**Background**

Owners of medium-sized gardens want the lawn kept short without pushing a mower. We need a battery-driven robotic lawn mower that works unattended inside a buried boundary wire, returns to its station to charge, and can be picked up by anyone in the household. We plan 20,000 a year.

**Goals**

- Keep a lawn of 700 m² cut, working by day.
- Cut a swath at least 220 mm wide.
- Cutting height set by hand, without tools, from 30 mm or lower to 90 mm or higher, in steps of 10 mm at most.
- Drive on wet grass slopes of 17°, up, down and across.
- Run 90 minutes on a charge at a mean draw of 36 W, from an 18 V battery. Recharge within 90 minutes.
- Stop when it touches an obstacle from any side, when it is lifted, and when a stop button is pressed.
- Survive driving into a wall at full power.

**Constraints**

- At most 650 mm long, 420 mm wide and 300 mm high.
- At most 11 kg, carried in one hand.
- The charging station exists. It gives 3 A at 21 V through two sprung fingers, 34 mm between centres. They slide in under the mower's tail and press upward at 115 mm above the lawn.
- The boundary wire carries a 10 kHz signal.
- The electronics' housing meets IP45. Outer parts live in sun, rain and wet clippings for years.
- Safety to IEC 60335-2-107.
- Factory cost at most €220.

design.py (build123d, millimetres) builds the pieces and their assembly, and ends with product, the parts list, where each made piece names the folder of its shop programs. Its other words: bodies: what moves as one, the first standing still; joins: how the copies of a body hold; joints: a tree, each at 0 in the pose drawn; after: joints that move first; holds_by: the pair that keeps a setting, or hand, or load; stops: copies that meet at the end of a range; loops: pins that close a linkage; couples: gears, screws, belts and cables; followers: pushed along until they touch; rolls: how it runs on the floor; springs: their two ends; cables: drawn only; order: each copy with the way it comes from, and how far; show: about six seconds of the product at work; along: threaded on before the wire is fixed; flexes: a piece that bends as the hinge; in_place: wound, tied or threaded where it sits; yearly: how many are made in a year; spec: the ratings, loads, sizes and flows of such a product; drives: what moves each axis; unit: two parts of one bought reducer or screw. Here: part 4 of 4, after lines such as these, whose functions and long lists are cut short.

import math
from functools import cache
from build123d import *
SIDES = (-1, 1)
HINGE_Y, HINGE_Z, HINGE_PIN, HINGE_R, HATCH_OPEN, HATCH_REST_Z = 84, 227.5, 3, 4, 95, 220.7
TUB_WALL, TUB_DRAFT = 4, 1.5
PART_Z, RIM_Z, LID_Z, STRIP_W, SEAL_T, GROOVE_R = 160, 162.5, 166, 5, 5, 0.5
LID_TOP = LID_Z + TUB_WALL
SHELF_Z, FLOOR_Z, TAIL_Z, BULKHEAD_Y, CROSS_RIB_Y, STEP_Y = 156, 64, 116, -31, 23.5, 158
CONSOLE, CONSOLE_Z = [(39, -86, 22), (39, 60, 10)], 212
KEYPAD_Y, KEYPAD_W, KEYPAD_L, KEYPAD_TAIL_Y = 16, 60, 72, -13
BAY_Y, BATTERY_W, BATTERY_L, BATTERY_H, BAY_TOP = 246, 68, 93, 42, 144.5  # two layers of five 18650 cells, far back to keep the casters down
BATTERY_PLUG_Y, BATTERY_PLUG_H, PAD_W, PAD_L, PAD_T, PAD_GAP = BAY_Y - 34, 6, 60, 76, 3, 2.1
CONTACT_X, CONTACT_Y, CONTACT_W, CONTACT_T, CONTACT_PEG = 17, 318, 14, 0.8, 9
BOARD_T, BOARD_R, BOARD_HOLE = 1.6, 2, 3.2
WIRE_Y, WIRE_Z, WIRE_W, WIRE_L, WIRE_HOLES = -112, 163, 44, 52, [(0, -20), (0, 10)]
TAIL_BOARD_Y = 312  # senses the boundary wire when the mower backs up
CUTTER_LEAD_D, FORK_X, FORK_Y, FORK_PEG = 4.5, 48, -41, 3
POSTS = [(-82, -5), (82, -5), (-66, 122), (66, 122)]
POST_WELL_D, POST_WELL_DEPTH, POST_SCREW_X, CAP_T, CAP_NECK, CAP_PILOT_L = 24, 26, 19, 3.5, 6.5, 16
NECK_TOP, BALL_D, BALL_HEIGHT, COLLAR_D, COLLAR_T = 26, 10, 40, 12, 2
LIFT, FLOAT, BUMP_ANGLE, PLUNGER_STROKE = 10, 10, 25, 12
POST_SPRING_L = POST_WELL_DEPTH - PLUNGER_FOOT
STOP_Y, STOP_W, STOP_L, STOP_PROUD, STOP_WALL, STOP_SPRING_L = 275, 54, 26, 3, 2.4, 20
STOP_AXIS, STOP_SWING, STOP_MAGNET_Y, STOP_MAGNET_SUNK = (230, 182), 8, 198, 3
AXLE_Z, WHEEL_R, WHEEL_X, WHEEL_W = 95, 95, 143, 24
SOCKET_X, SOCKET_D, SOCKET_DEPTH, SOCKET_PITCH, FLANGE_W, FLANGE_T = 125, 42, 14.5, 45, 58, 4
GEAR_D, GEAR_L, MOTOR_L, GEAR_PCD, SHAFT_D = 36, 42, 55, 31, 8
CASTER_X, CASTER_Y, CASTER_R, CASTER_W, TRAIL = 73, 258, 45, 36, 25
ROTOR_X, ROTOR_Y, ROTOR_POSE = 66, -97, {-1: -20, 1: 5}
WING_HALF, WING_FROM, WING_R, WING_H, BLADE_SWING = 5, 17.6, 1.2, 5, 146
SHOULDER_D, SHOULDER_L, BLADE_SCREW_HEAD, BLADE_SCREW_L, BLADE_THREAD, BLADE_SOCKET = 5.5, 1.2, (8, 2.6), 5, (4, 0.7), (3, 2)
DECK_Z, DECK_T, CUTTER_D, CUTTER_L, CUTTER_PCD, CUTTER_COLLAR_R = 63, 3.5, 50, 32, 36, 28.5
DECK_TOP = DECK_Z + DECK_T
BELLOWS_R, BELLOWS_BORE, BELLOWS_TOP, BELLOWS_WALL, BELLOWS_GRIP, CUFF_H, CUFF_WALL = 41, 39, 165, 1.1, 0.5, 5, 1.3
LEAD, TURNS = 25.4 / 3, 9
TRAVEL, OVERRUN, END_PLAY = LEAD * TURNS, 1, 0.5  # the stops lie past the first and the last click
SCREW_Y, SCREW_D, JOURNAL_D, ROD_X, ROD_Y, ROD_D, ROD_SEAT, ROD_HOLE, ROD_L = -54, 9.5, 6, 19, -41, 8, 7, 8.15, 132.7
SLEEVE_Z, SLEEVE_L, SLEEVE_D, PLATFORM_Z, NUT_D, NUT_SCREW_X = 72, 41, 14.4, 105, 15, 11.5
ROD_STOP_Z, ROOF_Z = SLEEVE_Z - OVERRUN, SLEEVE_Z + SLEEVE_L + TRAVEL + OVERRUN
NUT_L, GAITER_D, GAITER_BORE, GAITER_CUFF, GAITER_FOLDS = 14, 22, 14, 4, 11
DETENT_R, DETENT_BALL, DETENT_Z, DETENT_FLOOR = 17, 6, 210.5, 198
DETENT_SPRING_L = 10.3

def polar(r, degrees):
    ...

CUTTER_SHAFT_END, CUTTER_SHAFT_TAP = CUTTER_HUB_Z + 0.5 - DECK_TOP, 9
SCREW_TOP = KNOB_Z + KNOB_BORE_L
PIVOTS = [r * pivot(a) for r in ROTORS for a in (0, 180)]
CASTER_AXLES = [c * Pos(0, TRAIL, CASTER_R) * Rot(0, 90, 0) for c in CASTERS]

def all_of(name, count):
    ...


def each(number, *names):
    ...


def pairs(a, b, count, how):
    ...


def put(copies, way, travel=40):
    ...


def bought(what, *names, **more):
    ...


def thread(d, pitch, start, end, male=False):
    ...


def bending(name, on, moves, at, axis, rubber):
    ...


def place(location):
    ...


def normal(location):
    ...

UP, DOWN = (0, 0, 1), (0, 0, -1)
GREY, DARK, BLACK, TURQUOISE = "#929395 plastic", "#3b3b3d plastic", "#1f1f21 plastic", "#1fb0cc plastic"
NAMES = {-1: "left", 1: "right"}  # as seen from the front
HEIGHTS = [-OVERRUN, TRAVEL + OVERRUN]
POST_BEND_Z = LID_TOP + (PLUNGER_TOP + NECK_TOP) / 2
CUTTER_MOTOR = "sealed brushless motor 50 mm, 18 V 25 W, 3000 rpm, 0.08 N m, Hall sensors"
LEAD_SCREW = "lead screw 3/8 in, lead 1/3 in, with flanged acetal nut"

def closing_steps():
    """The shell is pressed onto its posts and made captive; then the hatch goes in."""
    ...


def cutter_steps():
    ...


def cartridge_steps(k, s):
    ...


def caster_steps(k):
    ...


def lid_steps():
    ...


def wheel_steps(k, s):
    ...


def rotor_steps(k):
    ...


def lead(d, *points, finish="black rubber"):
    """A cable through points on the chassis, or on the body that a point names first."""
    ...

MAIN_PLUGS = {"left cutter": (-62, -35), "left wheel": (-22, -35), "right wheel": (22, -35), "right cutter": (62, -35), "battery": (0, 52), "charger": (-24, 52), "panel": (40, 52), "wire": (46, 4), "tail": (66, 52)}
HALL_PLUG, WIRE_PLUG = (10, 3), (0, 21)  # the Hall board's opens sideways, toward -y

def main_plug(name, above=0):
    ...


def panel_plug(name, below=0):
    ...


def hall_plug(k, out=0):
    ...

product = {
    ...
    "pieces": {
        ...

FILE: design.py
        **bought(CUTTER_MOTOR, "Cutter motor", material="steel", finish="zinc steel", grams=310, threads=[thread(3, 0.5, (*polar(CUTTER_PCD / 2, a), 0), (*polar(CUTTER_PCD / 2, a), 6)) for a in (90, 210, 330)]),
        **bought(CUTTER_MOTOR, "Cutter shaft", material="steel C45", finish="steel", grams=17, threads=[thread(5, 0.8, (0, 0, CUTTER_SHAFT_END), (0, 0, CUTTER_SHAFT_END + CUTTER_SHAFT_TAP))]),
        **bought(LEAD_SCREW, "Lead screw", material="stainless steel 303", finish="stainless steel", grams=68, threads=[thread(3, 0.5, (0, 0, SCREW_TOP), (0, 0, SCREW_TOP - 8))]),
        **bought(LEAD_SCREW, "Lead nut", material="acetal (POM)", finish="white plastic", grams=5),
        **bought("lithium-ion battery pack 18 V 3.6 Ah, ten 18650 cells, with protection board, thermistor, fuse and keyed plug", "Battery", material="ABS", finish="#2a4fa0 plastic", grams=540),
        **bought("self-adhesive membrane keypad with a 10-way film tail, 1 mm pitch", "Keypad", material="PET", finish="#6c6e72 plastic", grams=5),
        **bought("snap-in vent with PTFE membrane, 12 mm", "Vent", material="PA6", finish=BLACK, grams=1),
        **bought("ring terminal M3, 1.5 mm2", "Ring terminal", material="copper", finish="tin", grams=1),
    },
    "bodies": {
        "chassis": ["Tub-1"],
        **{f"{NAMES[s]} wheel": each(k, "Gear shaft", "Shaft spacer", "Wheel hub", "Hub pin", "Wheel", "Tyre", "Wheel trim", "Wheel washer", "Wheel nut", "Hub cap") + all_of("Axle bearing inner", 4)[2 * k - 2:2 * k] for k, s in enumerate(SIDES, 1)},
        **{f"{NAMES[s]} caster": each(k, "Caster stem", "Stem spacer", "Stem washer", "Axle spacer", "Hub spacer", "Axle washer", "Caster bearing inner") + each(k + 2, "Caster bearing inner") for k, s in enumerate(SIDES, 1)},
        **{f"{NAMES[s]} caster wheel": each(k, "Caster wheel", "Caster bearing outer") + each(k + 2, "Caster bearing outer") for k, s in enumerate(SIDES, 1)},
        "knob": ["Lead screw-1", "Knob-1", "Knob screw-1"], "detent": ["Detent ball-1"],
        "carriage": ["Carriage-1", "Lead nut-1", *all_of("Nut screw", 2), *all_of("Motor ring", 2), *all_of("Cutter motor", 2), *all_of("Cutter screw", 6), *all_of("Guide bush", 4), *all_of("Bellows tie", 2)],
        **{f"{NAMES[s]} rotor": each(k, "Cutter shaft", "Cutter hub", "Cutter pin", "Rotor", "Rotor washer", "Rotor screw") + each(2 * k - 1, "Blade insert", "Blade screw") + each(2 * k, "Blade insert", "Blade screw") for k, s in enumerate(SIDES, 1)},
        **{f"blade {k}": [f"Blade-{k}"] for k in range(1, 5)},
        "plungers": all_of("Plunger", 4) + all_of("Sensor magnet", 4),
        **{f"neck {k}": [f"Post neck-{k}"] for k in range(1, 5)}, **{f"post {k}": [f"Post head-{k}"] for k in range(1, 5)}, "socket": ["Grommet-1"],
        "shell": ["Frame-1", "Cover-1", "Bumper-1", "Loop-1", "Handle liner-1", "Catch magnet-2", "Sensor magnet-5", "Keeper washer-2", "Keeper screw-2", *all_of("Grommet", 4)[1:], *all_of("Hatch pin", 2),
                  *all_of("Cover screw", 10), *all_of("Handle screw", 2), *all_of("Loop screw", 6), *all_of("Bumper screw", 4)],
        "hatch": ["Hatch-1", "Catch magnet-1"],
        "stop button": ["Stop button-1", "Sensor magnet-6"],
    },
    "joins": [
        ["Handle liner-1", "Loop-1", "weld"], ["Catch magnet-1", "Hatch-1", "glue"], ["Catch magnet-2", "Cover-1", "glue"], ["Sensor magnet-5", "Frame-1", "glue"], ["Sensor magnet-6", "Stop button-1", "glue"],
        ["Keypad-1", "Lid-1", "glue"], ["Chassis seal-1", "Lid-1", "glue"], ["Tail board-1", "Lid-1", "glue"], ["Vent-1", "Lid-1", "snap"], ["Post head-1", "Grommet-1", "snap"], *([c, "Lid-1", "press"] for c in all_of("Stop pin", 2)),
        *([c, "Frame-1", "press"] for c in all_of("Hatch pin", 2)), *([c, "Frame-1", "snap"] for c in all_of("Grommet", 4)), *pairs("Sensor magnet", "Plunger", 4, "glue"),
        *pairs("Post neck", "Post head", 4, "glue"),
        *pairs("Post boot", "Post cap", 4, "snap"),
        ["Screw gaiter-1", "Foot plate-1", "press"],  # rubber stretched over its seat
        *([c, "Tub-1", "press"] for c in all_of("Caster bush", 4)),  # a light fit; the stem's spacer and washer keep them in
        *pairs("Stem washer", "Caster stem", 2, "clamp"), *pairs("Axle washer", "Caster stem", 2, "clamp"),
        ["Battery pad-1", "Battery cover-1", "glue"], *([f"Blade insert-{n}", f"Rotor-{(n + 1) // 2}", "press"] for n in range(1, 5)),  # the knurled inserts are pressed in hot
        *([f"Caster bearing outer-{n}", f"Caster wheel-{2 - n % 2}", "glue"] for n in range(1, 5)), *([f"Axle bearing inner-{n}", f"Gear shaft-{(n + 1) // 2}", "press"] for n in range(1, 5)),
        *pairs("Shaft seal", "Motor flange", 2, "press"), *pairs("Hub pin", "Wheel hub", 2, "press"), *pairs("Hub pin", "Gear shaft", 2, "press"), *pairs("Hub cap", "Wheel trim", 2, "snap"),
        *pairs("Cutter pin", "Cutter shaft", 2, "press"), *pairs("Cutter pin", "Cutter hub", 2, "press"),
        *([c, "Carriage-1", "press"] for c in all_of("Guide bush", 4)), *([c, "Tub-1", "snap"] for c in all_of("Bellows", 2)), *([c, "Carriage-1", "tie"] for c in all_of("Bellows tie", 2)),
    ],
    "joints": [
        *({"name": f"{NAMES[s]} wheel", "type": "hinge", "on": "chassis", "moves": f"{NAMES[s]} wheel", "at": [s * (SOCKET_X + 11), 0, AXLE_Z], "axis": [1, 0, 0]} for s in SIDES),
        *({"name": f"{NAMES[s]} caster", "type": "hinge", "on": "chassis", "moves": f"{NAMES[s]} caster", "at": [s * CASTER_X, CASTER_Y, PART_Z - 20], "axis": [0, 0, 1]} for s in SIDES),
        *({"name": f"{NAMES[s]} caster wheel", "type": "hinge", "on": f"{NAMES[s]} caster", "moves": f"{NAMES[s]} caster wheel", "at": place(c), "axis": [1, 0, 0]} for s, c in zip(SIDES, CASTER_AXLES)),
        {"name": "knob", "type": "hinge", "on": "chassis", "moves": "knob", "at": [0, SCREW_Y, ROOF_Z], "axis": [0, 0, -1], "range": [360 * h / LEAD for h in HEIGHTS], "holds_by": ["Detent ball-1", "Knob-1"]},
        {"name": "detent", "type": "slide", "on": "chassis", "moves": "detent", "at": [0, SCREW_Y - DETENT_R, DETENT_Z], "axis": [0, 0, 1], "range": [-1.1, 0]},
        {"name": "height", "type": "slide", "on": "chassis", "moves": "carriage", "at": [ROD_X, ROD_Y, SLEEVE_Z + SLEEVE_L / 2], "axis": [0, 0, 1], "range": HEIGHTS},
        *({"name": f"{NAMES[s]} rotor", "type": "hinge", "on": "carriage", "moves": f"{NAMES[s]} rotor", "at": [s * ROTOR_X, ROTOR_Y, DECK_TOP], "axis": [0, 0, s]} for s in SIDES),
        *({"name": f"blade {k}", "type": "hinge", "on": f"{NAMES[SIDES[k > 2]]} rotor", "moves": f"blade {k}", "at": place(p * Pos(0, 0, -SHOULDER_L / 2)), "axis": normal(p),
           "range": [-BLADE_SWING, BLADE_SWING], "holds_by": "load"} for k, p in enumerate(PIVOTS, 1)),
        {"name": "lift", "type": "slide", "on": "chassis", "moves": "plungers", "at": [*POSTS[0], LID_TOP], "axis": [0, 0, 1], "range": [0, LIFT]},
        *(bending(f"post {k} sideways", "plungers", f"neck {k}", (x, y, POST_BEND_Z), (0, 1, 0), f"Post neck-{k}") for k, (x, y) in enumerate(POSTS, 1)),
        *(bending(f"post {k}", f"neck {k}", f"post {k}", (x, y, POST_BEND_Z), (-1, 0, 0), f"Post neck-{k}") | ({"after": {"post 1 sideways": 0}} if k == 1 else {}) for k, (x, y) in enumerate(POSTS, 1)),
        bending("shell", "post 1", "socket", (*POSTS[0], LID_TOP + BALL_HEIGHT), (1, 0, 0), "Grommet-1"),
        bending("shell sideways", "socket", "shell", (*POSTS[0], LID_TOP + BALL_HEIGHT), (0, -1, 0), "Grommet-1"),
        {"name": "hatch", "type": "hinge", "on": "shell", "moves": "hatch", "at": [0, HINGE_Y, HINGE_Z], "axis": [-1, 0, 0], "range": [0, HATCH_OPEN], "holds_by": "hand"},
        {"name": "stop", "type": "hinge", "on": "chassis", "moves": "stop button", "at": [0, *STOP_AXIS], "axis": [-1, 0, 0], "range": [0, STOP_SWING]},
    ],
    "loops": [{"between": [f"post {k}", "shell"], "at": [x, y, LID_TOP + BALL_HEIGHT], "axis": [1, 0, 0], "type": "ball", "flexes": f"Grommet-{k}"} for k, (x, y) in enumerate(POSTS, 1) if k > 1],
    "couples": [{"follows": "height", "drive": "knob", "ratio": LEAD / 360, "between": ["Lead nut-1", "Lead screw-1"], "unit": True}],
    "followers": [{"joint": "detent", "between": ["Detent ball-1", "Knob-1"], "toward": 1}],
    "stops": [{"joint": "height", "at": HEIGHTS[0], "between": ["Guide bush-1", "Foot plate-1"]}, {"joint": "height", "at": HEIGHTS[1], "between": ["Guide bush-3", "Tub-1"]},
              {"joint": "lift", "at": 0, "between": ["Plunger-1", "Lid-1"]}, {"joint": "lift", "at": LIFT, "between": ["Frame-1", "Keeper washer-1"]},
              *({"joint": name, "at": s * BUMP_ANGLE, "between": ["Frame-1", "Lid-1"]} for name in ("post 1", "post 1 sideways") for s in SIDES),
              {"joint": "hatch", "at": 0, "between": ["Hatch-1", "Cover-1"]}, {"joint": "hatch", "at": HATCH_OPEN, "between": ["Hatch-1", "Frame-1"]},
              *({"joint": "stop", "at": at, "between": ["Stop button-1", "Lid-1"]} for at in (0, STOP_SWING))],
    "springs": [
        *({"copy": f"Post spring-{k}", "from": ["plungers", [x, y, LID_TOP - POST_SPRING_L]], "to": ["chassis", [x, y, LID_TOP]]} for k, (x, y) in enumerate(POSTS, 1)),
        *({"copy": f"Post boot-{k}", "from": ["chassis", [x, y, LID_TOP + CAP_T]], "to": [f"post {k}", [x, y, LID_TOP + NECK_TOP + COLLAR_T]]} for k, (x, y) in enumerate(POSTS, 1)),
        *({"copy": f"Bellows-{k}", "from": ["carriage", [s * ROTOR_X, ROTOR_Y, DECK_TOP]], "to": ["chassis", [s * ROTOR_X, ROTOR_Y, BELLOWS_TOP]]} for k, s in enumerate(SIDES, 1)),
        {"copy": "Screw gaiter-1", "from": ["chassis", [0, SCREW_Y, SLEEVE_Z - GAITER_CUFF]], "to": ["carriage", [0, SCREW_Y, PLATFORM_Z - NUT_L + GAITER_CUFF]]},
        {"copy": "Stop spring-1", "from": ["chassis", [0, STOP_Y, LID_TOP]], "to": ["stop button", [0, STOP_Y, LID_TOP + STOP_SPRING_L]]},
        {"copy": "Detent spring-1", "from": ["chassis", [0, SCREW_Y - DETENT_R, DETENT_FLOOR]], "to": ["detent", [0, SCREW_Y - DETENT_R, DETENT_FLOOR + DETENT_SPRING_L]]},
    ],
    "drives": [
        *({"joint": f"{NAMES[s]} wheel", "by": each(k, "Gear motor", "Gear shaft"), "rated": 3, "peak": 5, "speed": 210} for k, s in enumerate(SIDES, 1)),
        *({"joint": f"{NAMES[s]} rotor", "by": each(k, "Cutter motor", "Cutter shaft"), "rated": 0.08, "peak": 0.12, "speed": 18000} for k, s in enumerate(SIDES, 1)),
    ],
    "rolls": {"along": [0, -1, 0], "wheels": [["left wheel", "Tyre-1"], ["right wheel", "Tyre-2"], ["left caster wheel", "Caster wheel-1"], ["right caster wheel", "Caster wheel-2"]]},
    # Rails: battery 18 V (21 V full), fused 10 A; drive rail 18 V, 9 A at peak, behind the main board's power switch; charger 21 V, 3 A from the tail contacts through a diode and a switch;
    # logic 3.3 V, 0.5 A, from a step-down module. The module is fed through a latch that the on key closes and the panel's processor holds, so that nothing draws on the pack
    # when the mower is off; the charger feeds it too, and wakes a flat pack through a resistor.
    # Wheel motors (1 A, 2 A peak) and cutter motors (1.7 A, 2.5 A peak): a three-phase driver each on the main board, and one 8-core cable each for phases and Hall sensors.
    # Each Hall line has a pull-up and a filter capacitor at its socket.
    # Each motor has a brake relay whose resting contacts short its windings; the relays pull in only with the power switch.
    # Lift (4), collision and stop sensors: a 3-core lead each to the panel board, high while the magnet is at rest; keypad: its tail to the panel board;
    # panel board: one 9-core cable to the main board; the two boundary-wire pickups in the nose: one 4-core cable to the main board; the one in the tail: a 3-core lead to the main board.
    # The stop sensor clears a latch that only the start key sets again; by wire, this opens the power switch and drops the relays.
    # The controller ramps the wheels' speed so that the casters stay down, and stops the rotors on a lift or a tilt, and the wheels too when the nose dips by 20 degrees: at once when backing up, on the ramp when driving down.
    # It climbs slopes above 10 degrees tail first, with the rotors at rest.
    # Each lead has a hand's length of slack, so that lid, cartridges and pack come out before their plugs are drawn; the leads are drawn without it and without their plugs and ties
    "cables": [
        *(lead(4.5, (s * (SOCKET_X - GEAR_L - MOTOR_L), 0, AXLE_Z + 8), (s * 12, 4, AXLE_Z + 12), (s * 10, 24, AXLE_Z + 24), main_plug(f"{NAMES[s]} wheel", 24), main_plug(f"{NAMES[s]} wheel")) for s in SIDES),
        *(lead(CUTTER_LEAD_D, ("carriage", s * ROTOR_X, ROTOR_Y - 8.5, DECK_TOP + CUTTER_L - 0.5), ("carriage", s * (ROTOR_X + 3), ROTOR_Y - 15, DECK_TOP + CUTTER_L + 0.5),
               ("carriage", s * (ROTOR_X + 14), ROTOR_Y - 15, DECK_TOP + CUTTER_L + 4), (s * 72, -80, 172), (s * 50, -58, 172), (s * FORK_X, FORK_Y, 165), (s * FORK_X, -29, 162.6), (s * FORK_X, -14, 150), (s * 52, 16, 130),
               main_plug(f"{NAMES[s]} cutter", 22), main_plug(f"{NAMES[s]} cutter")) for s in SIDES),
        lead(4.5, (0, BATTERY_PLUG_Y, BAY_TOP + BATTERY_PLUG_H), (0, BATTERY_PLUG_Y - 4, 157), (0, BATTERY_PLUG_Y - 24, 156), (0, 150, 134), main_plug("battery", 22), main_plug("battery"), finish="red plastic"),
        *(lead(2, (s * (CONTACT_X + 14.5), CONTACT_Y, TAIL_Z + TUB_WALL + 1.8), (s * 39, CONTACT_Y - 5, 126), (s * 43, BAY_Y + 48, 140), (s * 43, BAY_Y - 52, 140), (s * 24, 166, 138), (MAIN_PLUGS["charger"][0] + 2 * s, 143, 118),
               (MAIN_PLUGS["charger"][0] + 2 * s, *main_plug("charger", 14)[1:]), (MAIN_PLUGS["charger"][0] + 2 * s, *main_plug("charger")[1:]), finish=("black rubber", "red plastic")[s > 0]) for s in SIDES),
        lead(4.5, panel_plug("main"), panel_plug("main", 22), (8, 60, 150), (30, 105, 128), main_plug("panel", 18), main_plug("panel"), finish="light grey plastic"),
        *(lead(3.4, hall_plug(k), hall_plug(k, 10), (s * 64, 24, 140), (s * 42, 18, 152), panel_plug(f"front {NAMES[s]}", 22), panel_plug(f"front {NAMES[s]}"), finish="light grey plastic") for k, s in enumerate(SIDES)),
        *(lead(3.4, hall_plug(k), hall_plug(k, 10), (s * 60, 84, 138), (s * 34, 46, 152), panel_plug(f"rear {NAMES[s]}", 22), panel_plug(f"rear {NAMES[s]}"), finish="light grey plastic") for k, s in enumerate(SIDES, 2)),
        *(lead(3.4, hall_plug(k), hall_plug(k, 3), (10 + s * 7, hall_plug(k)[1] - 20, 153.5), (s * 17, 104, 151), (s * 17, 62, 154), panel_plug(name, 22), panel_plug(name), finish="light grey plastic")
          for k, s, name in ((4, -1, "collision"), (5, 1, "stop"))),
        lead(3.4, (0, WIRE_Y + WIRE_PLUG[1], WIRE_Z + BOARD_T), (3, WIRE_Y + WIRE_PLUG[1], 176), (26, -87, 178), (38, -64, 170), (38, FORK_Y, 164), (38, -29, 162.6), (38, -14, 150), (42, 40, 124),
             main_plug("wire", 18), main_plug("wire"), finish="light grey plastic"),
        lead(3.4, (HALL_PLUG[0], TAIL_BOARD_Y - 3, LID_Z - 4), (HALL_PLUG[0], TAIL_BOARD_Y - 6, LID_Z - 4), (13, 290, 155), (34, 250, 154), (36, 200, 154), (46, 178, 148), (60, 158, 130),
             main_plug("tail", 22), main_plug("tail"), finish="light grey plastic"),
        lead(0.4, (0, KEYPAD_TAIL_Y, CONSOLE_Z), (0, KEYPAD_TAIL_Y, 204), (0, KEYPAD_TAIL_Y - 1, 197), (0, KEYPAD_TAIL_Y + 2, panel_plug("keypad", 1.3)[2]), panel_plug("keypad", 1.3), finish="light grey plastic"),
    ],
    "order": [
        {"put": ["Tub-1"]},
        put(all_of("Bellows", 2), UP, 110),
        {"group": "cutter", "steps": cutter_steps()}, put("@cutter", DOWN, 170), put(all_of("Foot screw", 2), DOWN), {"put": all_of("Bellows tie", 2), "in_place": "tied"},
        *(step for k, s in enumerate(SIDES, 1) for step in ({"group": f"cartridge {k}", "steps": cartridge_steps(k, s)}, put(f"@cartridge {k}", (s, 0, 0), 110), put(all_of("Flange screw", 8)[4 * k - 4:4 * k], (s, 0, 0)))),
        put("Main board-1", UP, 100), put(all_of("Main board screw", 4), UP, 100), put("Wire board-1", UP), put(all_of("Wire board screw", 2), UP),
        put(all_of("Contact ring", 2), DOWN), put(all_of("Charging contact", 2), DOWN), put(all_of("Contact screw", 2), DOWN), put(all_of("Contact sleeve", 2), UP, 60), put(all_of("Ring terminal", 2), UP, 60), put(all_of("Contact nut", 2), UP, 60),
        put("Battery-1", DOWN, 90), put("Battery gasket-1", DOWN, 60), {"group": "bay cover", "steps": [{"put": ["Battery cover-1"]}, put("Battery pad-1", UP)]},
        put("@bay cover", DOWN, 60), put(all_of("Battery screw", 4), DOWN),
        put(all_of("Caster bush", 2), DOWN), put(all_of("Caster bush", 4)[2:], UP),
        *(step for k in (1, 2) for step in ({"group": f"caster {k}", "steps": caster_steps(k)}, put(f"@caster {k}", DOWN, 80), put(f"Stem washer-{k}", UP))),
        put("Screw ring-1", UP), {"group": "lid", "steps": lid_steps()}, put("@lid", UP, 100), put(all_of("Lid screw", 12), UP),
        put("Detent spring-1", UP), put("Detent ball-1", UP), put("Knob-1", UP), put("Knob screw-1", UP),
        *(step for k, s in enumerate(SIDES, 1) for step in wheel_steps(k, s) + rotor_steps(k)),
        *closing_steps(),
    ],
    "show": [
        {"move": {"roll": 420, "left rotor": 2880, "right rotor": 2880, "post 1": 0, "post 1 sideways": 0}, "seconds": 2, "steady": True},
        {"move": {"post 1": 20, "post 1 sideways": 8}, "seconds": 0.3},
        {"move": {"post 1": 0, "post 1 sideways": 0, "roll": 200, "left rotor": 4320, "right rotor": 4320, "left caster": 180, "right caster": 180}, "seconds": 1.1},
        {"move": {"stop": STOP_SWING}, "seconds": 0.3}, {"move": {"stop": 0}, "seconds": 0.2},
        {"move": {"hatch": 80}, "seconds": 0.7}, {"move": {"knob": 1800}, "seconds": 1.1}, {"move": {"hatch": 0}, "seconds": 0.6},
    ],
    "spec": {"grams": 9500, "volts": 18, "watts": 36, "run_hours": 1.5, "ip": 45,  # of the chassis; the shell only sheds rain
             "work": [{"drive": "knob", "by": "finger", "out": "height", "travel": TRAVEL, "newtons": 50}],
             "loads": [{"on": "Loop-1", "newtons": 95, "way": [0, 0, 1], "at": [0, 153, 250]}, {"on": "Bumper-1", "newtons": 105, "way": [0, 1, 0], "at": [0, -217, 141]},
                       {"joint": "knob", "newton_metres": 1}]},
}
